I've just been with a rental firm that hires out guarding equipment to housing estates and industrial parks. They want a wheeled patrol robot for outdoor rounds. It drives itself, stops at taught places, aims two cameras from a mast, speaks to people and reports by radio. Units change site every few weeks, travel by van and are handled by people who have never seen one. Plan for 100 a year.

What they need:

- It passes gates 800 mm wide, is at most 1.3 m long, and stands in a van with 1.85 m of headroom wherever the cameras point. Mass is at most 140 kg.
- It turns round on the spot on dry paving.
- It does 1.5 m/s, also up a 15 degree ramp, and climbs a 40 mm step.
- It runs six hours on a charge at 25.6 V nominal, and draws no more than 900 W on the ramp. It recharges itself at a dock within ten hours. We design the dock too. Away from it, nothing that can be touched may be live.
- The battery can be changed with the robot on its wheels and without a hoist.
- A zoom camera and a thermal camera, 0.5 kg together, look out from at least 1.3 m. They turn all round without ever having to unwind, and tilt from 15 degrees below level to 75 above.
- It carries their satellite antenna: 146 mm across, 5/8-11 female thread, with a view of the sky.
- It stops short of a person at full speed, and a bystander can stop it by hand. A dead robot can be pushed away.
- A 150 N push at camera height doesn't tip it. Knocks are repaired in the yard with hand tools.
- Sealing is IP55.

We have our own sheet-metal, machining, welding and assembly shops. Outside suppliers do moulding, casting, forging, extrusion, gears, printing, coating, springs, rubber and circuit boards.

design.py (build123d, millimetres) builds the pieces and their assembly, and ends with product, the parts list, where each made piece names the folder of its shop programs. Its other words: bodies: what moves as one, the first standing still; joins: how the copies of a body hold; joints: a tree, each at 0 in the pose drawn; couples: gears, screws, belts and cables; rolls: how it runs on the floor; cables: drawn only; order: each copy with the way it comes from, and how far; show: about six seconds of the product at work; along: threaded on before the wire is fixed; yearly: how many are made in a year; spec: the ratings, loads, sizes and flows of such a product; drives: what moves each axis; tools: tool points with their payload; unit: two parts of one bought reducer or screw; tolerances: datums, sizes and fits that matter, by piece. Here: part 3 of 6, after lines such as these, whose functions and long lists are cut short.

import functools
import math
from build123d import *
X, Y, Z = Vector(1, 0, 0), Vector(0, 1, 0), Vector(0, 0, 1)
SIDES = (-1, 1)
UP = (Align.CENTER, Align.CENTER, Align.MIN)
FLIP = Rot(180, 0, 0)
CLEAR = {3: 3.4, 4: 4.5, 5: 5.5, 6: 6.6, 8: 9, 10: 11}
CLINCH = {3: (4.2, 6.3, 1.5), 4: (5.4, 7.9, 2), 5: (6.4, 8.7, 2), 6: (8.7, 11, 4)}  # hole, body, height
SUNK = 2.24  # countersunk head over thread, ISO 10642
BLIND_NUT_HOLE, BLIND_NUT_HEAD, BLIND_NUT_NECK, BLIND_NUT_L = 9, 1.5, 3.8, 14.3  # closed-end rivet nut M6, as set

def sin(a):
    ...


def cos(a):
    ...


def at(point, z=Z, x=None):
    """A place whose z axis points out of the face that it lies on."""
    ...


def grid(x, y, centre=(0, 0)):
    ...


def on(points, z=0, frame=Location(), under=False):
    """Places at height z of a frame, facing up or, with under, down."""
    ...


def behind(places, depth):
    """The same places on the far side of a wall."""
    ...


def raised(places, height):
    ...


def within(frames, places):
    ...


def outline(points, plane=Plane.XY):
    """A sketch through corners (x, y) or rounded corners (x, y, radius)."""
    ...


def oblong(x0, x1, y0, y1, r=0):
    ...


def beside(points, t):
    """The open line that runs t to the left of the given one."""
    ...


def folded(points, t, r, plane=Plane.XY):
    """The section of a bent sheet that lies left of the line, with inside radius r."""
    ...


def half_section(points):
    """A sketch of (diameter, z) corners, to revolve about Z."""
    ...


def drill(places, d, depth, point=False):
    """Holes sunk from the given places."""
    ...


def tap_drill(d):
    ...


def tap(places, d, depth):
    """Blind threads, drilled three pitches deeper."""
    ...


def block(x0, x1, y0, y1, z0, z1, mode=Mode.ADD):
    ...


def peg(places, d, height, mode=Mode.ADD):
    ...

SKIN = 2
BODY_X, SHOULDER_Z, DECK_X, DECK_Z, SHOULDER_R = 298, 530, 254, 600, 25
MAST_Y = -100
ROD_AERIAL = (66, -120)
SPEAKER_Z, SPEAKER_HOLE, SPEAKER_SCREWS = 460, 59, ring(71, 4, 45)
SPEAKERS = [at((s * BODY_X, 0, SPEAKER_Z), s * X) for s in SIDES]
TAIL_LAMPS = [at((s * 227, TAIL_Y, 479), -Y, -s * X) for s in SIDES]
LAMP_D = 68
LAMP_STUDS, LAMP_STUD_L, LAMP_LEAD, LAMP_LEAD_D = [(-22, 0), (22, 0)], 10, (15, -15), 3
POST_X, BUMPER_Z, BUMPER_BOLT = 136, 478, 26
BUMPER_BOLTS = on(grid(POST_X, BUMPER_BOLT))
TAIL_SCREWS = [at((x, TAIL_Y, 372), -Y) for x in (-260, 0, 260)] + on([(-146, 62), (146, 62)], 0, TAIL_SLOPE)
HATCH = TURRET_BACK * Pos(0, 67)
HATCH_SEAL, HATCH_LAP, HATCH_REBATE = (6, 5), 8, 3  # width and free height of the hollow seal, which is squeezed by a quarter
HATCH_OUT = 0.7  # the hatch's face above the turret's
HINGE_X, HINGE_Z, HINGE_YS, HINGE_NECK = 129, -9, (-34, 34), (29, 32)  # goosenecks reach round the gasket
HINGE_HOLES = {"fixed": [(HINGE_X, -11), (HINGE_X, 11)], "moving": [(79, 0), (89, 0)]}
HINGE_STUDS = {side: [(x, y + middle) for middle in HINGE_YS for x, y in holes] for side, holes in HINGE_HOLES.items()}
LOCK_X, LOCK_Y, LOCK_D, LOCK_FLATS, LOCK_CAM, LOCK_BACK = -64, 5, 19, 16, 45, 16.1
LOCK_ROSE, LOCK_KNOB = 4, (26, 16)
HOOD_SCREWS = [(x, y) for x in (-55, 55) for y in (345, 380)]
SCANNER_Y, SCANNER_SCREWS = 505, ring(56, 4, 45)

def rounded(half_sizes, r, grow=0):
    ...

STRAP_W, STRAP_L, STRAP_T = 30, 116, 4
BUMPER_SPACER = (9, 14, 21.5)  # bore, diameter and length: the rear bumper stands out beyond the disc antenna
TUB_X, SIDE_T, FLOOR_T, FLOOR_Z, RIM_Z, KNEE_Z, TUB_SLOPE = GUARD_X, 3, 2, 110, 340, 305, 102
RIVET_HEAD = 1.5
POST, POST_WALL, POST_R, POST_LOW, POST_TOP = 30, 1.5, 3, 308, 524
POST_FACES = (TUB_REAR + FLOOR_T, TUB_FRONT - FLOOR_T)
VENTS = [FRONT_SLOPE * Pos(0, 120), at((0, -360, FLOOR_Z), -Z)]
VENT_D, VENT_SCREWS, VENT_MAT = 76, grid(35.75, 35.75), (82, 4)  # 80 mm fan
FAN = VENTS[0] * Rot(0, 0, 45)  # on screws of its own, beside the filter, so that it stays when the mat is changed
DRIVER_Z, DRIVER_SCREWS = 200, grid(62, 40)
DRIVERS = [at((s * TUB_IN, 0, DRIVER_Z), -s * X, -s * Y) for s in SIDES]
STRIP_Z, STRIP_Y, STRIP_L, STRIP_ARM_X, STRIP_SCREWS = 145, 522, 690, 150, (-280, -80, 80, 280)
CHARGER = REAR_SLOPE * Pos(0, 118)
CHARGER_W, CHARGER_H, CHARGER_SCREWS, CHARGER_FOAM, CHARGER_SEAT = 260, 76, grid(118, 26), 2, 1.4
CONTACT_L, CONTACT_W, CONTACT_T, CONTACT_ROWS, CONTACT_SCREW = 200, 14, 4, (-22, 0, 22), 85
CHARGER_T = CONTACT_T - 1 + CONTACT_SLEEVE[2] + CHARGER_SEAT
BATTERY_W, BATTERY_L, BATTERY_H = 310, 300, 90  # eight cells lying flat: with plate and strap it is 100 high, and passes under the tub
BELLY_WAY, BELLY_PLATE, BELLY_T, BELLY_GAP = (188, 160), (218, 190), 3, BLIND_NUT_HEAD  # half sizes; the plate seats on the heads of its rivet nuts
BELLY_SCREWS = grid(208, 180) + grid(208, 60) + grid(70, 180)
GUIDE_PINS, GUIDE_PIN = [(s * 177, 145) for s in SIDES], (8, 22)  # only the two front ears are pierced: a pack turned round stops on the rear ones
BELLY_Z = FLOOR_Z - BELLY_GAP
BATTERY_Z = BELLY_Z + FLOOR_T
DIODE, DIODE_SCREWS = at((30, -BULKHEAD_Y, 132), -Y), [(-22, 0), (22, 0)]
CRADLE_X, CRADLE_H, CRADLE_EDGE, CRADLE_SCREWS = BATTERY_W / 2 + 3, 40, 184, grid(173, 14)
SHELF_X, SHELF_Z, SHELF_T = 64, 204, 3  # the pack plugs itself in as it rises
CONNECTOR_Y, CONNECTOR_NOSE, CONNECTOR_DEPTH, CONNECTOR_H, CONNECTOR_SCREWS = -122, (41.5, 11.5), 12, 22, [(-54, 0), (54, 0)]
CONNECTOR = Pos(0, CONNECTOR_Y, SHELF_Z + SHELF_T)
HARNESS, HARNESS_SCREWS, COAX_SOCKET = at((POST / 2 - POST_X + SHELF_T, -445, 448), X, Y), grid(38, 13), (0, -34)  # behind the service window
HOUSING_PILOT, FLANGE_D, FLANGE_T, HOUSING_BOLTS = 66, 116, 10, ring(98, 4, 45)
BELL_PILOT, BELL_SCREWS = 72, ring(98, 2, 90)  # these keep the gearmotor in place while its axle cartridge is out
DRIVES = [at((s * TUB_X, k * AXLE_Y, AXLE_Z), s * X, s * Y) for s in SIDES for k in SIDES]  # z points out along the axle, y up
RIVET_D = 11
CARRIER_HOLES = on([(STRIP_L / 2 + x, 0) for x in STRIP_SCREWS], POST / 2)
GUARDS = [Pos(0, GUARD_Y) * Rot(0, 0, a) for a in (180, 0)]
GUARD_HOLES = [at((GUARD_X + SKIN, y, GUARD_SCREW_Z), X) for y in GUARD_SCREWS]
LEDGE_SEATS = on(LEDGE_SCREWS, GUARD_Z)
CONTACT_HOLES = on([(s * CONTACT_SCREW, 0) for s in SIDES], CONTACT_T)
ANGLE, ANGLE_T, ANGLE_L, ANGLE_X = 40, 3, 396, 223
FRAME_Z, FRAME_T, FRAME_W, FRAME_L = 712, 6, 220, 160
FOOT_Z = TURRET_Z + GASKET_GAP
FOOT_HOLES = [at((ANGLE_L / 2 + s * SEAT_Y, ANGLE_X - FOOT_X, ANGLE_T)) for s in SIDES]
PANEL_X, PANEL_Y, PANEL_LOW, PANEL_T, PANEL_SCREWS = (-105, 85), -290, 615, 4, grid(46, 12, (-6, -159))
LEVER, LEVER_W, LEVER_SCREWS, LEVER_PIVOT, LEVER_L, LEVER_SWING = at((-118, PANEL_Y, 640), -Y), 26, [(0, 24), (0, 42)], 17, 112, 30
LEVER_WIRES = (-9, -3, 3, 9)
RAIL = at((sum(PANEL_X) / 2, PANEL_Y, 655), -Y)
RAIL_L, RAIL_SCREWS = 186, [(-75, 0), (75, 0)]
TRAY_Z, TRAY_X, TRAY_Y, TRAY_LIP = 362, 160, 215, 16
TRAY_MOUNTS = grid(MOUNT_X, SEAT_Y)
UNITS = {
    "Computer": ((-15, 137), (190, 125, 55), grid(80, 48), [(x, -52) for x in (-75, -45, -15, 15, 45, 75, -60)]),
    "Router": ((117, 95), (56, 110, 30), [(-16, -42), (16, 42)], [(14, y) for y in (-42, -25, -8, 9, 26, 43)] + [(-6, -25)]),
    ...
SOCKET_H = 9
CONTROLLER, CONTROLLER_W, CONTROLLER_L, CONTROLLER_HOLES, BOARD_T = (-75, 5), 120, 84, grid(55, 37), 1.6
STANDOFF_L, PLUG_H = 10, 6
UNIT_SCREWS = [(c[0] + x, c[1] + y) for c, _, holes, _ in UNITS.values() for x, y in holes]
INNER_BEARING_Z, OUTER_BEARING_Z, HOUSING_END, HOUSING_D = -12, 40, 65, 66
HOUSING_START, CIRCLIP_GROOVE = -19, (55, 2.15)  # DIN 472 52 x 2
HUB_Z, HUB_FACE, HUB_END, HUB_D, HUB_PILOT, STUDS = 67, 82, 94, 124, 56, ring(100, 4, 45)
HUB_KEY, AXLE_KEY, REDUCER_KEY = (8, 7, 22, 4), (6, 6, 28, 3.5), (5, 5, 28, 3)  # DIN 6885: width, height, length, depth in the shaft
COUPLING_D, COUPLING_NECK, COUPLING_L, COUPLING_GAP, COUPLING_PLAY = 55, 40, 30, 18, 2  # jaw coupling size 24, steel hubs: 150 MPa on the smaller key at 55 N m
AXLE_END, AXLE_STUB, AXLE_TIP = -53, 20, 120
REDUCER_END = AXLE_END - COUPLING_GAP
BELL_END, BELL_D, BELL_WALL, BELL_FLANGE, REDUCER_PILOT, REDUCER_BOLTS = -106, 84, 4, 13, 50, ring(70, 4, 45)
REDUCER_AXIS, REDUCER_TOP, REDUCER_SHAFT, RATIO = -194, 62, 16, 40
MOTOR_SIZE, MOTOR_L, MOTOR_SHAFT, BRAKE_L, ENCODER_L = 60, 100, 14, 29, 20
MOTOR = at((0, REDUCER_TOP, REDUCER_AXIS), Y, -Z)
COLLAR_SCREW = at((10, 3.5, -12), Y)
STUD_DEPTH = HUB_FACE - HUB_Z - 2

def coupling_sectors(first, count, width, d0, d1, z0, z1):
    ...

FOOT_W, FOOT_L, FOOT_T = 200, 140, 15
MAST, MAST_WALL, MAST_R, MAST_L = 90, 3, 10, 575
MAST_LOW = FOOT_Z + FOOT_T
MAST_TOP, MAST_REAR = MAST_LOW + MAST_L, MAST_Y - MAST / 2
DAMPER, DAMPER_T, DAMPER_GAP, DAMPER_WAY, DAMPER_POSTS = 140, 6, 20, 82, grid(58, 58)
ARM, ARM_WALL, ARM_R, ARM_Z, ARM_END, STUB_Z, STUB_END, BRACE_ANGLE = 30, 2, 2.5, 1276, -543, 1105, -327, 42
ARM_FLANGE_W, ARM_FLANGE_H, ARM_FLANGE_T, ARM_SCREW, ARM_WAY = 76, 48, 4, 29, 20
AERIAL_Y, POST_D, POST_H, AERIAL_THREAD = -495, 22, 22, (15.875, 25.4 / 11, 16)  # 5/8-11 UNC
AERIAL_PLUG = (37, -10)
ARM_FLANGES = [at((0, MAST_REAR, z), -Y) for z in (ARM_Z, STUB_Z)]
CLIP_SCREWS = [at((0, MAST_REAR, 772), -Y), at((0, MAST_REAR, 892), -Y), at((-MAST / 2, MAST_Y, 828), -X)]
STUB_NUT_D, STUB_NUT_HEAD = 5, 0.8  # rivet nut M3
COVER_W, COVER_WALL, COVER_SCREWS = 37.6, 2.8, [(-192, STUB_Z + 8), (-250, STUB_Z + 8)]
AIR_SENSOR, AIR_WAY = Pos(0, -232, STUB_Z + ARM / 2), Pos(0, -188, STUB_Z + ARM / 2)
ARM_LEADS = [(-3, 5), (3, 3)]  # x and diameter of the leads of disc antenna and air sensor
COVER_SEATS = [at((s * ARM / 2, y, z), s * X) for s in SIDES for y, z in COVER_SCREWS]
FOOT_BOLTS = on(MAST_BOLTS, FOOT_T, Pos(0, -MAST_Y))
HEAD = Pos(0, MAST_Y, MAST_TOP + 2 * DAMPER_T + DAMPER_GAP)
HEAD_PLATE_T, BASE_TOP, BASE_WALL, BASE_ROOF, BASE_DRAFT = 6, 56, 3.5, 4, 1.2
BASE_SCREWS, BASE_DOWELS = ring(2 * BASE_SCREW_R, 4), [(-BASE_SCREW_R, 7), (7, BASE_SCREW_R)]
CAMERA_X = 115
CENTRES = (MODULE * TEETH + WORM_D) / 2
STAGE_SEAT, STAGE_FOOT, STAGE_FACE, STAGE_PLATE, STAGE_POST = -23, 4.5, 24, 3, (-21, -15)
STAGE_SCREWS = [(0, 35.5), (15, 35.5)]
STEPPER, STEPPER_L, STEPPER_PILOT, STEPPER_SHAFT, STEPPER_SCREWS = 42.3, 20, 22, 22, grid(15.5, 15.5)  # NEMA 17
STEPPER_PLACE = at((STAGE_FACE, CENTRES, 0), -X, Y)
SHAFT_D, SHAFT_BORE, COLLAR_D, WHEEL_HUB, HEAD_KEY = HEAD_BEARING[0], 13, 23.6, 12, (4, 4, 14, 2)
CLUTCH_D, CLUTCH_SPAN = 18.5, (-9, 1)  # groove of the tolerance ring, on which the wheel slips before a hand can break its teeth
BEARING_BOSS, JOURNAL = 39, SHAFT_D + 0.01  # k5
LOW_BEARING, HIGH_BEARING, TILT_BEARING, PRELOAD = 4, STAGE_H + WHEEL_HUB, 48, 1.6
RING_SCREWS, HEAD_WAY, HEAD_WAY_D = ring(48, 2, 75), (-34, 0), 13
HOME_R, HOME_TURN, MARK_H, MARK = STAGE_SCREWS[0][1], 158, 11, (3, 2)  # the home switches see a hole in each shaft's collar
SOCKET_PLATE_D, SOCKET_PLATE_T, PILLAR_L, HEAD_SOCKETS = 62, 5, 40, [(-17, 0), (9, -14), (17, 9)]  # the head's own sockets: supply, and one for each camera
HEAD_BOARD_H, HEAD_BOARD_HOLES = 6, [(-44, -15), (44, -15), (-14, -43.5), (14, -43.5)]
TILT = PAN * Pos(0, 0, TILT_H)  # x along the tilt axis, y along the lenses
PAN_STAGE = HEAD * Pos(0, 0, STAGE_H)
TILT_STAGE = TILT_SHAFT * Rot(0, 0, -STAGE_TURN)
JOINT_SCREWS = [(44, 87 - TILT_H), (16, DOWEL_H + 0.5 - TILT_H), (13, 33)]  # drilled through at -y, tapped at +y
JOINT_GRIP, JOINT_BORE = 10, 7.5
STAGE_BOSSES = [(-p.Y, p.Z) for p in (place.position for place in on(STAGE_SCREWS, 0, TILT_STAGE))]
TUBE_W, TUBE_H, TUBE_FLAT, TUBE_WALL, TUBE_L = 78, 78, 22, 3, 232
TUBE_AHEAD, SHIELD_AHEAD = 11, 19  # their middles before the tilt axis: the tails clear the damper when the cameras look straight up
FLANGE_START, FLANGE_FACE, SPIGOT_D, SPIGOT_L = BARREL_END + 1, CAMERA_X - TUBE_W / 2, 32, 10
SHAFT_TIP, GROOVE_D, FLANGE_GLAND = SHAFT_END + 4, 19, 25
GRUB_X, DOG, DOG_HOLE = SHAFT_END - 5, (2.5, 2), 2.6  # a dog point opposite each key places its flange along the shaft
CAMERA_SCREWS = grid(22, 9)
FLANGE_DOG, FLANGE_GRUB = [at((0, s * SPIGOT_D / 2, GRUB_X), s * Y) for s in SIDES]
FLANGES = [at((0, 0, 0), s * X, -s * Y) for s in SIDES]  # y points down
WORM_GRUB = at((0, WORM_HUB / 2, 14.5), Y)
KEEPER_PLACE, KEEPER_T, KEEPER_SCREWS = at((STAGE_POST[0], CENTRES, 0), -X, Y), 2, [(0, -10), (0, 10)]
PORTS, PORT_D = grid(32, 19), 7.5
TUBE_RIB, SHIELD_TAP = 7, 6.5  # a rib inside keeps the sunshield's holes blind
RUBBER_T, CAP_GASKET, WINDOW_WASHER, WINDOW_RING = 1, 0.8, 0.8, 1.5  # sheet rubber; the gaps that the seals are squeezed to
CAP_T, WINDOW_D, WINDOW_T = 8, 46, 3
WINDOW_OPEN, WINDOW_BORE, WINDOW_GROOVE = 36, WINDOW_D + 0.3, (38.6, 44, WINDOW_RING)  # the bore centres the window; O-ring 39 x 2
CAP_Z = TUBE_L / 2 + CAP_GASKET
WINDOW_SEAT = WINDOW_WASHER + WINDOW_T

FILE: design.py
SLED_T, SLED_W, SLED_L, SLED_SCREWS, MODULE_SCREWS = 1.5, 53, 84, grid(22.5, 14), grid(15, 24)
MODULE_SIZE = (44, 46, 74)
SLED_DROP = MODULE_SIZE[1] / 2 + 2
SLED_FLOOR = at((0, -SLED_DROP, -SLED_L / 2 - 1), Y, X)
SHIELD_L, SHIELD_T, SHIELD_GAP, SHIELD_LOW, SHIELD_SHOULDER, SHIELD_TOP, SHIELD_NOTCH = 276, 1.6, 3, -22, 31, 50, 32
SHIELD_W = TUBE_W + 2 * (SHIELD_GAP + SHIELD_T)
SHIELD_SCREWS = [at((-TUBE_W / 2, 0, TUBE_AHEAD + z), -X) for z in (-100, 0, 100)]
TUBE_PORTS = on(PORTS, TUBE_AHEAD + TUBE_L / 2) + on(PORTS, TUBE_AHEAD - TUBE_L / 2, under=True)
TUBE_SEAT = at((TUBE_W / 2, 0, 0), X, Z)
TUBE_PLUGS = on(CAMERA_SCREWS, 0, at((-TUBE_W / 2, 0, 0), -X, Z))
TUBES = [at((s * CAMERA_X, 0, 0), Y, -s * X) for s in SIDES]
CAMERAS = [at((s * CAMERA_X, 0, 0), Y, -X) for s in SIDES]


def camera_section(inset=0):
    """Flat sides between two arches."""
    w, h = TUBE_W / 2, TUBE_H / 2
    r = (w ** 2 + (h - TUBE_FLAT) ** 2) / (2 * (h - TUBE_FLAT))
    with BuildSketch() as section:
        Rectangle(TUBE_W - 2 * inset, TUBE_H)
        for s in SIDES:
            with Locations((0, s * (h - r))):
                Circle(r - inset, mode=Mode.INTERSECT)
        fillet(section.vertices(), 6 - inset)
    return section.sketch


def tube_section(hole, rib=True):
    with BuildSketch() as section:
        add(camera_section())
        add(camera_section(TUBE_WALL), mode=Mode.SUBTRACT)
        if rib:
            add(outline(oblong(1 - TUBE_W / 2, TUBE_WALL + TUBE_RIB - TUBE_W / 2, -TUBE_RIB / 2, TUBE_RIB / 2, 1)))
        with Locations(*PORTS):
            Circle(PORT_D / 2 + 1)
            Circle(hole / 2, mode=Mode.SUBTRACT)
    return section.sketch


def make_camera_tube():
    with BuildPart() as tube:
        extrude(Pos(0, 0, TUBE_AHEAD) * tube_section(tap_drill(3)), amount=TUBE_L / 2, both=True)
        drill(TUBE_PORTS, 3, 10)
        drill([TUBE_SEAT], SPIGOT_D, TUBE_W / 2)
        drill(on(CAMERA_SCREWS, 0, TUBE_SEAT), CLEAR[4], TUBE_WALL)
        drill(TUBE_PLUGS, 8, TUBE_WALL)
        tap(SHIELD_SCREWS, 3, SHIELD_TAP)
    return tube.part


def make_cap_gasket():
    with BuildPart() as gasket:
        extrude(tube_section(CLEAR[3], rib=False), amount=RUBBER_T)
    return gasket.part


def make_rear_cap():
    with BuildPart() as cap:
        extrude(camera_section(), amount=CAP_T)
        drill(on(PORTS, CAP_T), CLEAR[3], CAP_T)
        drill(on(PORTS, CAP_T), 6, 3)
    return cap.part


def make_front_cap():
    with BuildPart() as cap:
        add(make_rear_cap())
        drill([Pos(0, 0, CAP_T)], WINDOW_OPEN, CAP_T)
        drill([FLIP], WINDOW_BORE, WINDOW_SEAT)
        revolve(half_section(oblong(*WINDOW_GROOVE[:2], WINDOW_SEAT, WINDOW_SEAT + WINDOW_RING)), mode=Mode.SUBTRACT)
        tap(on(SLED_SCREWS, under=True), 3, 4.5)
    return cap.part


def make_window_washer():
    with BuildPart() as washer:
        revolve(half_section(oblong(WINDOW_OPEN, WINDOW_D, 0, RUBBER_T)))
    return washer.part


def make_camera_sled():
    low = -SLED_DROP - SLED_T
    with BuildPart() as sled:
        extrude(folded([(low, -SLED_L), (low, 0), (25, 0)], -SLED_T, 2 * SLED_T, Plane.YZ), amount=SLED_W / 2, both=True)
        drill([Location()], WINDOW_OPEN, SLED_T)
        drill(on(SLED_SCREWS), CLEAR[3], SLED_T)
        drill(on(MODULE_SCREWS, 0, SLED_FLOOR), CLEAR[3], 5)
    return sled.part


def shield_section():
    def form(inset):
        w, rise = SHIELD_W / 2, SHIELD_TOP - SHIELD_SHOULDER
        r = (w ** 2 + rise ** 2) / (2 * rise)
        with BuildSketch() as shape:
            with Locations((0, SHIELD_TOP - r)):
                Circle(r - inset)
            add(outline(oblong(inset - w, w - inset, SHIELD_LOW, SHIELD_TOP + 1)), mode=Mode.INTERSECT)
            fillet(shape.vertices().group_by(Axis.Y)[-1], 6 - inset)
        return shape.sketch

    with BuildSketch() as section:
        add(form(0))
        add(form(SHIELD_T), mode=Mode.SUBTRACT)
        with Locations(*[(s * (TUBE_W + SHIELD_GAP + SHIELD_T) / 2, 0) for s in SIDES]):
            Rectangle(SHIELD_GAP + SHIELD_T, 6)
    return section.sketch


def make_right_sunshield():
    with BuildPart() as shield:
        extrude(Pos(0, 0, SHIELD_AHEAD) * shield_section(), amount=SHIELD_L / 2, both=True)
        extrude(outline(oblong(2 * SHIELD_LOW, SHIELD_NOTCH, -SHIELD_NOTCH, SHIELD_NOTCH, 8), Plane.YZ.offset(TUBE_W / 2 - 4)), amount=TUBE_W, mode=Mode.SUBTRACT)
        peg(SHIELD_SCREWS, CLEAR[3], SHIELD_W, Mode.SUBTRACT)
    return shield.part


def make_left_sunshield():
    with BuildPart() as shield:
        add(make_right_sunshield())
        mirror(about=Plane.YZ, mode=Mode.REPLACE)
    return shield.part


# ---------------------------------------------------------------- standard parts
CAP_HEAD = {3: (5.5, 2.5), 4: (7, 3), 5: (8.5, 4), 6: (10, 5), 8: (13, 6), 10: (16, 8)}  # head, key
BUTTON_HEAD = {3: (5.7, 1.65, 2), 4: (7.6, 2.2, 2.5), 5: (9.5, 2.75, 3), 6: (10.5, 3.3, 4), 8: (14, 4.4, 5)}  # head, height, key
NUTS = {3: (5.5, 2.4, 4), 4: (7, 3.2, 5), 5: (8, 4.7, 6.2), 16: (24, 14.8, 19.6)}  # flats, height, height with the nylon ring


def hexagon(flats, z, height, mode=Mode.ADD):
    with BuildSketch(Plane.XY.offset(z)) as shape:
        RegularPolygon(flats / 2, 6, major_radius=False)
    extrude(shape.sketch, amount=height, mode=mode)


@functools.cache
def make_screw(standard, d, length):
    shank = [(0, -length), (0.8 * d, -length), (d, 0.1 * d - length)]
    with BuildPart() as screw:
        if standard == "ISO4762":
            (head, key), top = CAP_HEAD[d], d
            revolve(half_section([*shank, (d, 0), (head, 0), (head, 0.9 * d), (head - 0.2 * d, d), (0, d)]))
        elif standard == "ISO7380":
            head, top, key = BUTTON_HEAD[d]
            revolve(half_section([*shank, (d, 0), (head, 0), (head, 0.15 * top), (0.8 * head, 0.65 * top), (0.45 * head, top), (0, top)]))
        elif standard == "ISO10642":
            top, key = 0, BUTTON_HEAD[d][2]
            revolve(half_section([*shank, (d, (1 - SUNK) * d / 2), (SUNK * d, 0), (0, 0)]))
        else:
            top, key = 0, d / 2 * (standard == "ISO4026")
            revolve(half_section([*shank, (d, 0), (0, 0)]))
        if key:
            hexagon(key, top, -0.4 * d, Mode.SUBTRACT)
    return screw.part


def make_lock_nut(d):
    flats, height, whole = NUTS[d]
    with BuildPart() as nut:
        hexagon(flats, 0, height)
        peg([Location()], 0.94 * flats, whole)
        peg([Location()], d, whole, Mode.SUBTRACT)
    return nut.part


def make_panel_nut(d, flats, height):
    with BuildPart() as nut:
        hexagon(flats, 0, height)
        peg([Location()], d, height, Mode.SUBTRACT)
    return nut.part


def make_dome_nut():
    with BuildPart() as nut:
        hexagon(16, 0, 8)
        revolve(half_section([(0, 0), (15.2, 0), (15.2, 20, 7), (0, 20)]))
        peg([Location()], 10, 12, Mode.SUBTRACT)
    return nut.part


def make_ring(bore, d, width):
    with BuildPart() as part:
        revolve(half_section(oblong(bore, d, 0, width)))
    return part.part


def make_clinch_nut(d):
    hole, body, height = CLINCH[d]
    with BuildPart() as nut:
        revolve(half_section([(d, -0.9), (hole, -0.9), (hole, 0), (body, 0), (body, height), (d, height)]))
    return nut.part


def make_rivet_nut():
    with BuildPart() as nut:
        revolve(half_section([(8, RIVET_HEAD), (15, RIVET_HEAD), (15, 0), (RIVET_D, 0), (RIVET_D, -15), (8, -15)]))
    return nut.part


def make_blind_nut(d, hole, head, neck, length, closed=0):
    """A flat-headed rivet nut; `head` and `neck` are a diameter and a length."""
    end = [(0, -length - closed), (0, -length)] if closed else []
    return turned([(neck[0], head[1]), head, (head[0], 0), (hole, 0), (hole, -length - closed), *end, (d, -length), (d, -neck[1]), (neck[0], -neck[1])])


def make_closed_nut():
    return make_blind_nut(6, BLIND_NUT_HOLE, (13, BLIND_NUT_HEAD), (7.2, BLIND_NUT_NECK), BLIND_NUT_L, 1.5)


def make_dog_screw():
    """ISO 4028 M4 x 8; its shoulder lies at z = 0."""
    with BuildPart() as screw:
        revolve(half_section([(0, -DOG[1]), (DOG[0], -DOG[1]), (DOG[0], 0), (3.2, 0), (4, 0.4), (4, 5.9), (0, 5.9)]))
        hexagon(2, 5.9, -2, Mode.SUBTRACT)
    return screw.part


def make_guide_pin():
    d, length = GUIDE_PIN
    return turned([(0, 10), (4, 10), (4, 0), (d, 0), (d, length - 5), (d - 5, length), (0, length)])


def make_wave_washer():
    """At its working height, 50 N; 3 high when free."""
    def wave(d):
        rise = (PRELOAD - 0.4) / 2
        return Edge.make_spline([(d / 2 * cos(a), d / 2 * sin(a), rise + rise * cos(3 * a)) for a in range(0, 360, 10)], periodic=True)

    with BuildPart() as washer:
        extrude(Face.make_surface_from_curves(wave(26.4), wave(31.6)), amount=0.4, dir=Z)
    return washer.part


def make_clutch_ring():
    """A split band whose ridges spring against the wheel's bore."""
    low, high = CLUTCH_SPAN
    with BuildPart() as band:
        revolve(half_section(oblong(CLUTCH_D - 0.06, CLUTCH_D + 0.6, low, high)).rotate(Axis.Z, 4), revolution_arc=352)
        coupling_sectors(15, 12, 12, CLUTCH_D + 0.2, SHAFT_D + 0.1, low + 1, high - 1)
    return band.part


def make_bush(hole, bore, length, flange=0):
    """Rubber, pushed into its hole."""
    top = [(bore, 1.5), (flange, 1.5), (flange, 0)] if flange else [(bore, 0)]
    return turned([*top, (hole + 0.4, 0), (hole + 0.4, -length), (bore, -length)])


def make_tube_plug():
    inside = POST - 2 * POST_WALL + 0.08
    with BuildPart() as plug:
        with BuildSketch():
            RectangleRounded(POST, POST, POST_R)
        extrude(amount=3)
        with BuildSketch():
            RectangleRounded(inside, inside, POST_R - POST_WALL)
            Rectangle(inside - 5, inside - 5, mode=Mode.SUBTRACT)
        extrude(amount=-12)
    return plug.part


def make_pin(d, length):
    with BuildPart() as pin:
        Cylinder(d / 2, length, align=UP)
        chamfer(pin.edges().filter_by(GeomType.CIRCLE), 0.08 * d)
    return pin.part


def make_key(key):
    """Lies in its seat, under a place on the shaft's surface."""
    width, height, length, depth = key
    with BuildPart() as part:
        with BuildSketch(Plane.XY.offset(-depth)):
            SlotOverall(length, width)
        extrude(amount=height)
    return part.part


def bearing_split(size):
    return size[0] + 0.32 * (size[1] - size[0])


def bearing_edge(size):
    return 0.04 * size[2]


def raceway(size, play=0):
    d, width = bearing_split(size) + play, size[2]
    ridge, low = d + 0.1 * (size[1] - size[0]), 0.35 * width - play / 2
    return [(d, 0), (d, low), (ridge, low), (ridge, width - low), (d, width - low), (d, width)]


def make_inner_ring(size):
    (bore, _, width), edge = size, bearing_edge(size)
    return turned([(bore + 2 * edge, 0), *raceway(size), (bore + 2 * edge, width), (bore, width - edge), (bore, edge)])


def make_outer_ring(size):
    (_, d, width), edge = size, bearing_edge(size)
    return turned([(d - 2 * edge, 0), (d, edge), (d, width - edge), (d - 2 * edge, width), *raceway(size, 0.1)[::-1]])


def make_lip_seal(size):
    d, out, w = size
    with BuildPart() as seal:
        revolve(half_section([(out, 0), (out, w), (out - 2, w), (out - 2, 0.3 * w), (d + 3.5, 0.3 * w), (d + 3.5, 0.9 * w), (d + 2, 0.9 * w), (d, 0.7 * w), (d + 1.6, 0.3 * w), (d + 1.6, 0)]))
    return seal.part


def make_o_ring(bore, cord):
    with BuildPart() as part:
        Torus((bore + cord) / 2, cord / 2)
    return part.part


def make_circlip():
    with BuildPart() as clip:
        with BuildSketch():
            Circle(CIRCLIP_GROOVE[0] / 2)
            with Locations((0, -0.9)):
                Circle(23.7, mode=Mode.SUBTRACT)
            with Locations((-6.3, -23), (6.3, -23)):
                Circle(3.2)
                Circle(1.25, mode=Mode.SUBTRACT)
            Rectangle(7.6, CIRCLIP_GROOVE[0], align=(Align.CENTER, Align.MAX), mode=Mode.SUBTRACT)
        extrude(amount=2)
    return clip.part


def make_shaft_circlip():
    with BuildPart() as clip:
        with BuildSketch():
            with Locations((0.6, 0)):
                Circle(11.5)
            with Locations((-11, -3), (-11, 3)):
                Circle(2.1)
                Circle(1, mode=Mode.SUBTRACT)
            Circle(GROOVE_D / 2, mode=Mode.SUBTRACT)
            Rectangle(GROOVE_D, 2, align=(Align.MAX, Align.CENTER), mode=Mode.SUBTRACT)
        extrude(amount=1.2)
    return clip.part


def make_shaft_nut():
    with BuildPart() as nut:
        revolve(half_section([(25, 0), (32, 0), (38, 2), (38, 7), (25, 7)]))
        with PolarLocations(19, 4):
            Box(4, 5, 20, mode=Mode.SUBTRACT)
    return nut.part


def make_grommet(hole, bore, panel, lip=2):
    with BuildPart() as grommet:
        revolve(half_section([(bore, 2), (hole + 2 * lip, 2), (hole + 2 * lip, 0), (hole, 0), (hole, -panel), (hole + 2 * lip, -panel), (hole + 2 * lip, -panel - 2), (bore, -panel - 2)]))
    return grommet.part


def make_mast_grommet():
    with BuildPart() as grommet:
        add(make_grommet(ARM_WAY + 0.2, 0, MAST_WALL, 0.7))  # tight in its hole
        for x, d in ARM_LEADS:
            drill([Pos(x, 0, 2)], d, MAST_WALL + 4)
    return grommet.part


def make_buffer(d, height, thread, stud, depth):
    """Rubber between two bonded plates: a stud below, a tapped hole above."""
    with BuildPart() as buffer:
        revolve(half_section([(0, -stud), (thread, -stud), (thread, 0), (d, 0), (d, 2), (d - 2, height / 2, 12), (d, height - 2), (d, height), (thread, height), (thread, height - depth), (0, height - depth)]))
    return buffer.part


def make_standoff(length, stud, depth):
    with BuildPart() as spacer:
        hexagon(5, 0, length)
        peg([FLIP], 3, stud)
        drill([Pos(0, 0, length)], 3, depth)
    return spacer.part


# ---------------------------------------------------------------- bought units
def turned(points):
    with BuildPart() as part:
        revolve(half_section(points))
    return part.part


def make_unit(name):
    """A cased electronic unit on the tray, with its plugs in their sockets"""
    _, (w, l, h), holes, sockets = UNITS[name]
    with BuildPart() as unit:
        extrude(outline(oblong(-w / 2, w / 2, -l / 2, l / 2, 3)), amount=h)
        if name.startswith(("Computer", "Converter")):  # cooling fins
            rows = (-38, l / 2) if name == "Computer" else (-16, 16)
            for x in range(int(-w / 2) + 7, int(w / 2) - 6, 8):
                block(x, x + 4.5, *rows, h - 10, h, Mode.SUBTRACT)
        for x, y in sockets:
            block(x - 6, x + 6, y - 6, y + 6, h, h + SOCKET_H)
        drill(on(holes, under=True), 4, 8)
    return unit.part


BATTERY_POSTS = on([(x, 0) for x in (-36, -12, 12, 36)], CONNECTOR_H)  # load + and -, charge + and -
HARNESS_SIZE, HARNESS_BASE, HARNESS_HOOD = (46, 21), 40, 50
FUSE_SIZE, SOCKET_THREAD, SOCKET_PLUG = 20, 10, 42
DRIVER_PLUGS = (-58, -40, -24, -8, 8, 24, 40, 58)


def make_battery():
    with BuildPart() as battery:
        extrude(outline(oblong(-BATTERY_W / 2, BATTERY_W / 2, -BATTERY_L / 2, BATTERY_L / 2, 6)), amount=BATTERY_H)
        chamfer(battery.faces().sort_by(Axis.Z)[0].edges(), 3)
        chamfer(battery.faces().sort_by(Axis.Z)[-1].edges(), 3)
        extrude(outline(rounded(CONNECTOR_NOSE, 3, 0.5), Plane((0, CONNECTOR_Y, BATTERY_H))), amount=-CONNECTOR_DEPTH, mode=Mode.SUBTRACT)  # its touch-proof socket
    return battery.part


def make_battery_connector():
    """Its contacts float by 1 mm in the housing."""
    with BuildPart() as connector:
        extrude(outline(rounded(CONNECTOR_NOSE, 3)), amount=BATTERY_Z + BATTERY_H - CONNECTOR_DEPTH - CONNECTOR.position.Z)
        chamfer(connector.faces().sort_by(Axis.Z)[0].edges(), 2)
        extrude(outline(rounded((60, 18), 4)), amount=4)
        extrude(outline(rounded((48, 15), 3)), amount=CONNECTOR_H)
        drill(on(CONNECTOR_SCREWS, 4), CLEAR[4], 4)
        drill(BATTERY_POSTS, 8, 12)
    return connector.part


def make_harness_socket():
    with BuildPart() as socket:
        extrude(outline(rounded(HARNESS_SIZE, 7)), amount=HARNESS_BASE)
        extrude(outline(rounded(HARNESS_SIZE, 7, -4), Plane.XY.offset(HARNESS_BASE)), amount=-12, mode=Mode.SUBTRACT)
        drill(on(HARNESS_SCREWS, under=True), 4, 8)
    return socket.part


def make_harness_plug():
    with BuildPart() as hood:
        extrude(outline(rounded(HARNESS_SIZE, 7, -4)), amount=-11)
        chamfer(hood.faces().sort_by(Axis.Z)[0].edges(), 1)
        extrude(outline(rounded(HARNESS_SIZE, 7)), amount=HARNESS_HOOD)
    return hood.part


def make_antenna_socket():
    return turned([(0, -12), (6.35, -12), (6.35, 0), (9, 0), (9, 20), (0, 20)])


def make_release_base():
    half = LEVER_W / 2
    with BuildPart() as base:
        block(-half, half, -25, 50, 0, 7)
        block(-half, half, -25, -17, 0, 32)  # stop for the four sheaths
        drill([at((x, -25, LEVER_PIVOT + 9), -Y) for x in LEVER_WIRES], 2, 8)
        for s in SIDES:
            block(s * 5.1, s * 8, -17, 10, 0, LEVER_PIVOT + 7)
        peg([at((-8, 0, LEVER_PIVOT), X)], 6, 16)
        drill(on(LEVER_SCREWS, under=True), 5, 7)
    return base.part


def make_release_lever():
    """Lifted, it draws the four wires by 4 mm round its hub, with about 15 N at the grip, and springs back when let go."""
    with BuildPart() as lever:
        peg([at((-5, 0, LEVER_PIVOT), X)], 16, 10)
        block(-5, 5, -4, 4, LEVER_PIVOT, LEVER_L)
        peg([at((-5, 0, LEVER_L), X)], 14, 55)
        peg([at((-5, 0, LEVER_PIVOT), X)], 6.1, 10, Mode.SUBTRACT)
    return lever.part


def make_terminal_fuse():
    with BuildPart() as fuse:
        extrude(outline(rounded((11, 11), 3)), amount=FUSE_SIZE)
        peg([FLIP], 8, 10)
    return fuse.part


def make_charge_diode():
    with BuildPart() as diode:
        extrude(outline(rounded((30, 15), 3)), amount=18)
        drill(on(DIODE_SCREWS, under=True), 4, 8)
    return diode.part


def make_mast_socket():
    """With the plug of its lead screwed on"""
    with BuildPart() as socket:
        revolve(half_section([(0, -SOCKET_THREAD), (16, -SOCKET_THREAD), (16, 0), (12, 0), (12, 8), (15, 8), (15, 30), (9, SOCKET_PLUG), (0, SOCKET_PLUG)]))
        hexagon(18, 0, 4)
    return socket.part


def make_motor_driver():
    with BuildPart() as driver:
        extrude(outline(oblong(-70, 70, -48, 48, 3)), amount=10)
        extrude(outline(oblong(-68, 68, -44, 44, 5)), amount=36)
        for x in DRIVER_PLUGS:
            block(x - 6.5, x + 6.5, 44, 54, 17, 31)
        block(-6.5, 6.5, 22, 36, 36, 44)  # safe torque off, and the brakes' supply
        drill(on(DRIVER_SCREWS, under=True), 4, 9)
    return driver.part


def make_fan():
    with BuildPart() as fan:
        extrude(outline(oblong(-40, 40, -40, 40, 4)), amount=25)
        revolve(half_section(oblong(32, VENT_D, 0, 25)), mode=Mode.SUBTRACT)
        with Locations((0, 0, 12)), PolarLocations(27, 7):
            Box(24, 1.5, 20, rotation=(50, 0, 0))
        drill(on(VENT_SCREWS, under=True), 4, 10)
    return fan.part


def make_vent_filter():
    with BuildPart() as vent:
        extrude(outline(oblong(-43, 43, -43, 43, 4)), amount=8)
        for y in range(-30, 31, 10):
            half = math.sqrt((VENT_D / 2) ** 2 - (abs(y) + 3.5) ** 2)
            block(-half, half, y - 3.5, y + 3.5, 0, 8, Mode.SUBTRACT)
        peg(HERE, *VENT_MAT, Mode.SUBTRACT)
        drill(on(VENT_SCREWS, 8), CLEAR[4], 8)
    return vent.part


def make_bump_strip():
    """Rubber switching edge on its aluminium rail."""
    with BuildPart() as strip:
        extrude(outline([(-17, 0), (17, 0), (17, 12), (11, 26, 8), (-11, 26, 8), (-17, 12)], Plane.YZ), amount=STRIP_L / 2 + 5, both=True)
        drill(on([(x, 0) for x in STRIP_SCREWS], under=True), 5, 12)
    return strip.part


# name: place along the rail, width, height, depth
RAIL_UNITS = {"Fuse block": (-51.25, 70, 80, 62), "Isolator": (1.25, 35, 80, 66), "Contactor": (41.25, 45, 78, 72), "Safety relay": (75, 22.5, 80, 76)}
RAIL_H, RAIL_ROW = 7.5, sum(row[1] for row in RAIL_UNITS.values())
RAIL_STOP = (6, 44, 35)  # width, height, depth


def make_din_rail():
    line = [(-17.5, RAIL_H - 1), (-13.5, RAIL_H - 1), (-13.5, 0), (13.5, 0), (13.5, RAIL_H - 1), (17.5, RAIL_H - 1)]
    with BuildPart() as rail:
        extrude(outline(line + beside(line, 1)[::-1], Plane.YZ), amount=RAIL_L / 2, both=True)
        drill(on(RAIL_SCREWS, 1), CLEAR[4], 1)
    return rail.part


def rail_foot(w):
    """Cuts the jaws that clip over the rail."""
    jaws = [(17.6, 2), (16.9, RAIL_H - 2), (16.9, RAIL_H - 1), (17.5, RAIL_H - 1), (17.5, RAIL_H)]
    extrude(outline(jaws + [(-y, z) for y, z in jaws[::-1]], Plane.YZ), amount=w, both=True, mode=Mode.SUBTRACT)
    for s in SIDES:  # slits that let the jaws spring
        block(-w, w, s * 16.5, s * 17.5, RAIL_H, 24, Mode.SUBTRACT)
        block(-w, w, s * 19, s * 20.5, 0, 24, Mode.SUBTRACT)


def make_rail_unit(name):
    _, w, h, depth = RAIL_UNITS[name]
    with BuildPart() as unit:
        half = [(h / 2, 2), (h / 2, depth - 18), (22, depth - 18), (22, depth)]
        extrude(outline(half + [(-y, z) for y, z in half[::-1]], Plane.YZ), amount=w / 2, both=True)
        rail_foot(w)
        if name == "Isolator":
            block(-12, 12, -4, 10, depth, depth + 12)
    return unit.part


def make_rail_stop():
    """Keeps the row of units from sliding along the rail. Its steel claw, which bites into the rail, isn't drawn"""
    w, h, depth = RAIL_STOP
    with BuildPart() as stop:
        extrude(outline([(-h / 2, 2), (h / 2, 2), (h / 2, depth, 4), (-h / 2, depth, 4)], Plane.YZ), amount=w / 2, both=True)
        rail_foot(w)
    return stop.part


def make_stop_body():
    return turned([(0, -47), (21, -47), (21, -13), (22, -13), (22, 0), (29.5, 0), (29.5, 11), (20, 11), (20, 20), (0, 20)])


def make_stop_head():
    return turned([(0, 20), (26, 20), (40, 27), (40, 37, 6), (0, 39)])


def make_start_button():
    return turned([(0, -28), (16, -28), (16, 0), (21, 0), (21, 3), (17, 3), (17, 7, 2.5), (0, 7)])


def make_side_lamp():
    return turned([(0, -16), (12, -16), (12, 0), (30, 0), (30, 3), (26, 14, 10), (0, 14)])


def make_sonar():
    return turned([(0, -20), (18, -20), (18, 0), (24, 0), (23, 2), (15, 2), (15, 1.4), (0, 1.4)])


def make_tail_lamp():
    with BuildPart() as lamp:
        revolve(half_section([(0, 0), (LAMP_D, 0), (LAMP_D, 7, 2), (52, 7), (52, 4), (0, 4)]))
        peg(on(LAMP_STUDS, under=True), 4, LAMP_STUD_L)
    return lamp.part


def make_tail_lens():
    return turned([(0, 4), (52, 4), (52, 7), (40, 10, 20), (0, 10)])


def make_loudspeaker():
    with BuildPart() as speaker:
        revolve(half_section([(0, -28), (36, -28), (SPEAKER_HOLE - 1, -10), (SPEAKER_HOLE - 1, 0), (82, 0), (80, 7, 2), (63, 7), (60, 4), (0, 6)]))
        for d in (14, 26, 38, 50):
            revolve(half_section(oblong(d, d + 5, 3, 8)), mode=Mode.SUBTRACT)
        drill(on(SPEAKER_SCREWS, 8), CLEAR[3], 8)
        drill(on(SPEAKER_SCREWS, 8), 6.2, 5)
    return speaker.part


def make_whip_antenna():
    return turned([(0, -10), (6.35, -10), (6.35, 0), (13, 0), (13, 14), (10, 36), (8, 60), (8, 108), (9, 110), (9, 120, 2), (0, 120)])


def make_rod_base():
    return turned([(0, -FOOT_T), (16, -FOOT_T), (16, 0), (24, 0), (24, 6), (18, 6), (18, 30), (23, 34), (23, 105), (0, 105)])


def make_rod_antenna():
    return turned([(0, 105), (19, 105), (19, 432), (22, 432), (22, 456, 5), (0, 456)])


def make_disc_base():
    with BuildPart() as base:
        revolve(half_section([(AERIAL_THREAD[0], 0), (34, 0), (70, 7, 25), (102, 23), (142, 27), (146, 29), (146, 31), (0, 31), (0, 18), (AERIAL_THREAD[0], 18)]))
        peg([Pos(*AERIAL_PLUG, 20) * FLIP], 13, 20)
        peg([Pos(*AERIAL_PLUG, 20) * FLIP], 8, 32)
    return base.part


def make_disc_dome():
    return turned([(0, 31), (146, 31), (134, 39, 20), (70, 54, 90), (0, 54)])


def make_breather():
    return turned([(0, -8), (12, -8), (12, 0), (20, 0), (20, 8, 3), (0, 8)])

def make_scanner():
    with BuildPart() as scanner:
        revolve(half_section([(0, 0), (77, 0), (77, 18), (70, 20), (66, 38, 3), (0, 38)]))
        block(-8, 8, -46, -30, 3, 15)
        drill(on(SCANNER_SCREWS, under=True), 4, 7)
    return scanner.part


def make_cable_holder():
    with BuildPart() as holder:
        block(-7, 7, -7, 7, 0, 9)
        block(-9, 9, -3, 3, 9, 17)
        block(-6.5, 6.5, -3, 3, 9, 15, Mode.SUBTRACT)
        drill([FLIP], 5, 8)
    return holder.part


def make_air_sensor():
    with BuildPart() as sensor:
        block(-6, 6, -6, 6, 0, 3)
        block(-11, 11, 6, 32, 0, 45)
        drill([Pos(0, 0, 3)], CLEAR[3], 3)
    return sensor.part


def make_hinge_leaf():
    with BuildPart() as leaf:
        block(HINGE_X - 6, HINGE_X + 6, -15, 15, -SKIN - 3, -SKIN)
        for s in SIDES:
            extrude(outline([(HINGE_X - 4, -SKIN), (HINGE_X - 4, HINGE_Z - 4, 3), (HINGE_X + 4, HINGE_Z - 4, 3), (HINGE_X + 4, -SKIN)], Plane.XZ.offset(s * 5.1)), amount=1, both=True)
        peg([at((HINGE_X, -5, HINGE_Z), Y)], 3, 10)
        drill(on(HINGE_HOLES["fixed"], -SKIN), CLEAR[3], 3)
    return leaf.part


def make_hinge_strap():
    back, pin = HATCH_OUT - SKIN, at((HINGE_X, -4, HINGE_Z), Y)
    with BuildPart() as strap:
        peg([pin], 2 * HINGE_NECK[1], 8)
        peg([pin], 2 * HINGE_NECK[0], 8, Mode.SUBTRACT)
        block(0, HINGE_X, -4, 4, back, -2 * HINGE_NECK[1], Mode.INTERSECT)
        block(HINGE_X - 1.5, HINGE_X + 1.5, -4, 4, HINGE_Z, HINGE_Z - HINGE_NECK[1])
        block(HINGE_HOLES["moving"][0][0] - 5, HINGE_X - HINGE_NECK[0], -4, 4, back - 3, back)
        peg([pin], 7, 8)
        peg([pin], 3.1, 8, Mode.SUBTRACT)
        drill(on(HINGE_HOLES["moving"], back), CLEAR[3], 3)
    return strap.part


def make_lock_barrel():
    with BuildPart() as barrel:
        revolve(half_section([(13.1, -16), (LOCK_D, -16), (LOCK_D, 0), (29, 0), (28, LOCK_ROSE, 1), (13.1, LOCK_ROSE)]))
        for s in SIDES:
            block(-LOCK_D, LOCK_D, s * LOCK_FLATS / 2, s * LOCK_D, -16, 0, Mode.SUBTRACT)
    return barrel.part


def make_lock_plug():
    """A knob with the keyhole in its face: the fingers turn the cam, and the key only frees it."""
    d, top = LOCK_KNOB
    with BuildPart() as plug:
        revolve(half_section([(0, -LOCK_BACK), (13, -LOCK_BACK), (13, LOCK_ROSE + 0.1), (d - 6, LOCK_ROSE + 0.1), (d, top / 2, 2), (d, top, 3), (0, top)]))
        block(-2.5, 2.5, -2.5, 2.5, -LOCK_BACK - 1.8, -LOCK_BACK)
        drill(behind(HERE, LOCK_BACK + 1.8), 4, 8)
        block(-0.8, 0.8, -4, 4, top - 8, top, Mode.SUBTRACT)
    return plug.part


def make_lock_cam():
    grip = -HATCH_OUT - 2 * SKIN - HATCH_REBATE
    line = [(7, -LOCK_BACK), (-18, -LOCK_BACK), (-28, grip), (-LOCK_CAM, grip)]
    with BuildPart() as cam:
        extrude(outline(line + beside(line, 2)[::-1], Plane.XZ), amount=7, both=True)
        for s in SIDES:  # ramps that draw the hatch in
            extrude(outline([(s * 2, grip), (s * 7, grip - 1.3), (s * 7, grip + 1), (s * 2, grip + 1)], Plane.YZ.offset(-LOCK_CAM)), amount=LOCK_CAM - 30, dir=X, mode=Mode.SUBTRACT)
        block(-2.55, 2.55, -2.55, 2.55, -LOCK_BACK - 2, -LOCK_BACK, Mode.SUBTRACT)
    return cam.part


def make_stepper():
    half = STEPPER / 2
    with BuildPart() as motor:
        block(-half, half, -half, half, -STEPPER_L, 0)
        chamfer(motor.edges().filter_by(Axis.Z), 4.5)
        peg([Location()], STEPPER_PILOT, 2)
        block(-half - 5, -half, -7, 7, -STEPPER_L + 1, -STEPPER_L + 8)  # socket
        drill([Pos(0, 0, 2)], 5.1, STEPPER_L - 2)
        drill(on(STEPPER_SCREWS), 3, 4.5)
    return motor.part


def make_stepper_shaft():
    with BuildPart() as shaft:
        peg([Pos(0, 0, 4.1 - STEPPER_L)], 5, STEPPER_L - 4.1 + STEPPER_SHAFT)
        block(-3, 3, 2, 3, STEPPER_SHAFT - 15, STEPPER_SHAFT, Mode.SUBTRACT)
    return shaft.part


def make_home_switch():
    with BuildPart() as switch:
        block(-4.5, 5, -4, 4, 0, 3)
        block(5, 14, -4, 4, 0, 16)
        block(14, 22, -3, 3, 8, 16)
        drill([Pos(0, 0, 3)], CLEAR[4], 3)
    return switch.part


def make_slip_ring():
    with BuildPart() as stator:
        revolve(half_section([(0, -8), (16, -8), (16, -2), (56, -2), (56, 0), (12.4, 0), (12.4, 20), (6.1, 20), (6.1, 4), (0, 4)]))
        drill(on(RING_SCREWS), CLEAR[3], 2)
    return stator.part


def make_slip_ring_rotor():
    return turned([(0, 4.1), (6, 4.1), (6, 20.2), (12, 20.2), (12, 22), (10, 22), (10, 26), (0, 26)])


def make_window():
    return turned(oblong(0, WINDOW_D, 0, WINDOW_T))


def make_camera_module(lens_d, lens_l):
    """Stands on the sled's floor and looks along -Y"""
    w, h, l = MODULE_SIZE
    with BuildPart() as module:
        block(-w / 2, w / 2, lens_l - l / 2, l / 2, 0, h + 2)
        block(-w / 2 + 2, w / 2 - 2, -l / 2 + 8, l / 2, 0, 7)
        peg([at((0, -l / 2, SLED_DROP), Y)], lens_d, lens_l)
        block(-7, 7, l / 2, l / 2 + 6, SLED_DROP - 5, SLED_DROP + 5)
        drill(on(MODULE_SCREWS, under=True), 3, 6)
    return module.part


# ---------------------------------------------------------------- where each copy stands
HERE = [Location()]
HALF_TURN = Rot(0, 0, 180)
BULKHEADS = [HALF_TURN, Location()]
POSTS = [at((s * POST_X, y - k * POST / 2, POST_LOW), k * Y, Z) for y, k in zip(POST_FACES, SIDES) for s in SIDES]
CARRIER = at((-STRIP_L / 2, STRIP_Y + POST / 2, STRIP_Z), -Y, X)
CRADLE = Pos(0, 0, BELLY_Z)
BATTERY_POSTS_AT = within([CONNECTOR], BATTERY_POSTS)
BUMPER_SEATS = [at((0, y + s * RIVET_HEAD, BUMPER_Z), s * Y, -s * X) for y, s in zip(POST_FACES, SIDES)]
STRAPS = raised(BUMPER_SEATS, BUMPER_SPACER[2])
LAMP_BACKS = raised(TAIL_LAMPS, CAP_GASKET)
SOCKET_PLATE = HEAD * Pos(0, 0, -2 - PILLAR_L - SOCKET_PLATE_T)
TRAY = Pos(0, 0, TRAY_Z)
CONTACTS = [CHARGER * Pos(0, y, CHARGER_T - CONTACT_T + 1) for y in CONTACT_ROWS]
FRAME_FEET = [at((s * ANGLE_X, -s * ANGLE_L / 2, RIM_Z), Z, s * Y) for s in SIDES]
LEDGE_PLACES = within(GUARDS, LEDGE_SEATS)
DOOR = HATCH * Pos(0, 0, HATCH_OUT)
LOCK = DOOR * Pos(LOCK_X, LOCK_Y)
HINGE_SEATS = on(HINGE_STUDS["fixed"], 0, HATCH) + on(HINGE_STUDS["moving"], 0, DOOR)
HOOD = Pos(0, 0, DECK_Z)
MOTORS = within(DRIVES, [MOTOR])
BRAKES = raised(MOTORS, MOTOR_L)
FOOT = Pos(0, MAST_Y, FOOT_Z)
HALVES = [TILT * HALF_TURN, TILT]
STAGES = [PAN_STAGE, TILT * TILT_STAGE]
WORMS = within(STAGES, [at((0, CENTRES, 0), X, Y)])
KEEPERS = within(STAGES, [KEEPER_PLACE])
WORM_WHEELS = [STAGES[0] * FLIP, STAGES[1]]
HEAD_BEARINGS = [HEAD * Pos(0, 0, LOW_BEARING), HEAD * Pos(0, 0, HIGH_BEARING), *within(HALVES, [at((TILT_BEARING, 0, 0), X)])]
WORM_BEARINGS = raised(WORMS, STAGE_POST[0])
WHEEL_BEARINGS = within(DRIVES, [Pos(0, 0, INNER_BEARING_Z), Pos(0, 0, OUTER_BEARING_Z)])
HOME_SWITCHES = [HEAD * Rot(0, 0, HOME_TURN) * Pos(HOME_R, 0, HEAD_PLATE_T) * HALF_TURN, TILT * at((-STAGE_SEAT, *STAGE_BOSSES[0]), -X, -Vector(0, *STAGE_BOSSES[0]))]
TILT_FLANGES, CAMERA_TUBES = within([TILT], FLANGES), within([TILT], TUBES)
FRONTS, BACKS = within([TILT], raised(CAMERAS, CAP_Z + TUBE_AHEAD)), within([TILT], behind(CAMERAS, CAP_Z - TUBE_AHEAD))
MODULES = within(FRONTS, [SLED_FLOOR])
AXLE_HUBS, REDUCER_HUBS = within(DRIVES, [Pos(0, 0, AXLE_END) * Rot(0, 180, 0)]), raised(DRIVES, REDUCER_END)
COUPLING_GRUB, COUPLING_KEY_TOPS = 8, [bore / 2 - key[3] + key[1] for bore, key in ((AXLE_STUB, AXLE_KEY), (REDUCER_SHAFT, REDUCER_KEY))]
HEAD_KEY_TOP = JOURNAL / 2 - HEAD_KEY[3] + HEAD_KEY[1]
ROD = Pos(*ROD_AERIAL, MAST_LOW)

# name: standard, thread, length, places
SCREWS = {
    "Housing bolt": ("ISO4762", 8, 25, within(DRIVES, on(HOUSING_BOLTS, FLANGE_T))),
    "Bell screw": ("ISO7380", 5, 12, within(DRIVES, on(BELL_SCREWS))),
    "Reducer screw": ("ISO4762", 5, 16, within(DRIVES, on(REDUCER_BOLTS, BELL_END - 8, under=True))),
    "Collar screw": ("ISO4762", 3, 10, within(MOTORS, [COLLAR_SCREW])),
    "Lock screw": ("ISO7380", 4, 6, behind([LOCK], LOCK_BACK + 2)),
    "Motor screw": ("ISO4762", 4, 16, within(MOTORS, on(REDUCER_BOLTS, 7))),
    "Axle set screw": ("ISO4026", 5, COUPLING_GRUB, within(AXLE_HUBS, [at((0, COUPLING_KEY_TOPS[0] + COUPLING_GRUB, -COUPLING_L / 2), Y)])),
    "Reducer set screw": ("ISO4026", 5, COUPLING_GRUB, within(REDUCER_HUBS, [at((0, COUPLING_KEY_TOPS[1] + COUPLING_GRUB, -COUPLING_L / 2), Y)])),
    "Wheel stud": ("ISO4762", 10, 35, within(DRIVES, on(STUDS, HUB_FACE - STUD_DEPTH, under=True))),
    "Driver screw": ("ISO7380", 4, 10, behind(within(DRIVERS, on(DRIVER_SCREWS)), SIDE_T)),
    "Vent screw": ("ISO7380", 4, 16, within(VENTS, on(VENT_SCREWS, 8))),
    "Fan screw": ("ISO7380", 4, 10, on(VENT_SCREWS, 0, FAN)),
    "Connector screw": ("ISO4762", 4, 8, on(CONNECTOR_SCREWS, 4, CONNECTOR)),
    "Harness screw": ("ISO7380", 4, 10, on(HARNESS_SCREWS, -SHELF_T, HARNESS, under=True)),
    "Lever screw": ("ISO7380", 5, 10, on(LEVER_SCREWS, -PANEL_T, LEVER, under=True)),
    "Charger screw": ("ISO4762", 5, 14, on(CHARGER_SCREWS, CHARGER_T - 6, CHARGER)),
    "Contact screw": ("ISO10642", 4, 25, within(CONTACTS, CONTACT_HOLES)),
    "Strip screw": ("ISO7380", 5, 12, within([CARRIER], raised(CARRIER_HOLES, POST_WALL - POST))),
    "Diode screw": ("ISO7380", 4, 8, behind(on(DIODE_SCREWS, 0, DIODE), FLOOR_T)),
    "Belly screw": ("ISO7380", 6, 16, on(BELLY_SCREWS, BELLY_Z - BELLY_T, under=True)),
    "Pin screw": ("ISO7380", 4, 10, on(GUIDE_PINS, BELLY_Z - BELLY_T, under=True)),
    "Strap screw": ("ISO4762", 6, 12, on(CRADLE_SCREWS, CRADLE_H + FLOOR_T, CRADLE)),
    "Guard screw": ("ISO7380", 5, 10, within(GUARDS, GUARD_HOLES)),
    "Tray screw": ("ISO7380", 6, 8, on(TRAY_MOUNTS, 0, TRAY)),
    "Unit screw": ("ISO7380", 4, 8, behind(on(UNIT_SCREWS, 0, TRAY), SKIN)),
    "Controller screw": ("ISO7380", 3, 6, on(CONTROLLER_HOLES, STANDOFF_L - SKIN + BOARD_T, TRAY * Pos(*CONTROLLER))),
    "Frame screw": ("ISO4762", 6, 12, within(FRAME_FEET, FOOT_HOLES)),
    "Panel screw": ("ISO7380", 5, 10, on(PANEL_SCREWS, FRAME_Z + PANEL_T)),
    "Rail screw": ("ISO7380", 4, 8, on(RAIL_SCREWS, 1, RAIL)),
    "Ledge screw": ("ISO4762", 6, 16, behind(LEDGE_PLACES, SKIN)),
    "Hood screw": ("ISO7380", 4, 8, behind(on(HOOD_SCREWS, DECK_Z), SKIN + 0.8)),
    "Scanner screw": ("ISO7380", 4, 10, on(SCANNER_SCREWS, DECK_Z, Pos(0, SCANNER_Y), under=True)),
    "Speaker screw": ("ISO7380", 3, 8, within(SPEAKERS, on(SPEAKER_SCREWS, 3))),
    "Tail screw": ("ISO7380", 5, 10, TAIL_SCREWS),
    "Bumper bolt": ("ISO7380", 8, 40, within(STRAPS, raised(BUMPER_BOLTS, STRAP_T))),
    "Mast bolt": ("ISO10642", 8, 30, within([FOOT], FOOT_BOLTS)),
    "Holder screw": ("ISO7380", 5, 10, CLIP_SCREWS),
    "Arm screw": ("ISO4762", 6, 16, within(ARM_FLANGES, on([(s * ARM_SCREW, 0) for s in SIDES], ARM_FLANGE_T))),
    "Sensor screw": ("ISO4762", 3, 12, raised([AIR_SENSOR], STUB_NUT_HEAD + 3)),
    "Cover screw": ("ISO7380", 3, 12, raised(COVER_SEATS, (COVER_W - ARM) / 2)),
    "Damper screw": ("ISO4762", 5, 12, on(DAMPER_POSTS, MAST_TOP, Pos(0, MAST_Y), under=True)),
    "Base screw": ("ISO10642", 4, 14, on(BASE_SCREWS, 0, HEAD, under=True)),
    "Ring screw": ("ISO4762", 3, 10, on(RING_SCREWS, 0, SOCKET_PLATE, under=True)),
    "Head board screw": ("ISO7380", 3, 5, on(HEAD_BOARD_HOLES, HEAD_PLATE_T + HEAD_BOARD_H + BOARD_T, HEAD)),
    "Stage screw": ("ISO4762", 4, 10, within(STAGES, on(STAGE_SCREWS, STAGE_SEAT + STAGE_FOOT))),
    "Stepper screw": ("ISO7380", 3, 6, within(STAGES, on(STEPPER_SCREWS, STAGE_PLATE, STEPPER_PLACE))),
    "Worm set screw": ("ISO4026", 3, 4, within(WORMS, [WORM_GRUB])),
    "Keeper screw": ("ISO7380", 3, 8, within(KEEPERS, on(KEEPER_SCREWS, KEEPER_T))),
    "Worm screw": ("ISO7380", 3, 6, behind(WORM_BEARINGS, 0.5)),
    "Switch screw": ("ISO4762", 4, 8, raised(HOME_SWITCHES, 3)),
    "Joint screw": ("ISO4762", 4, 20, within(HALVES, [at((JOINT_GRIP, -y, z), X) for y, z in JOINT_SCREWS])),
    "Flange set screw": ("ISO4026", 4, 4, within(TILT_FLANGES, [at((0, HEAD_KEY_TOP + 4, FLANGE_GRUB.position.Z), Y)])),
    "Camera screw": ("ISO4762", 4, 10, within(TILT_FLANGES, on(CAMERA_SCREWS, FLANGE_FACE + TUBE_WALL))),
    "Cap screw": ("ISO4762", 3, 12, within(FRONTS + BACKS, on(PORTS, CAP_T - 3))),
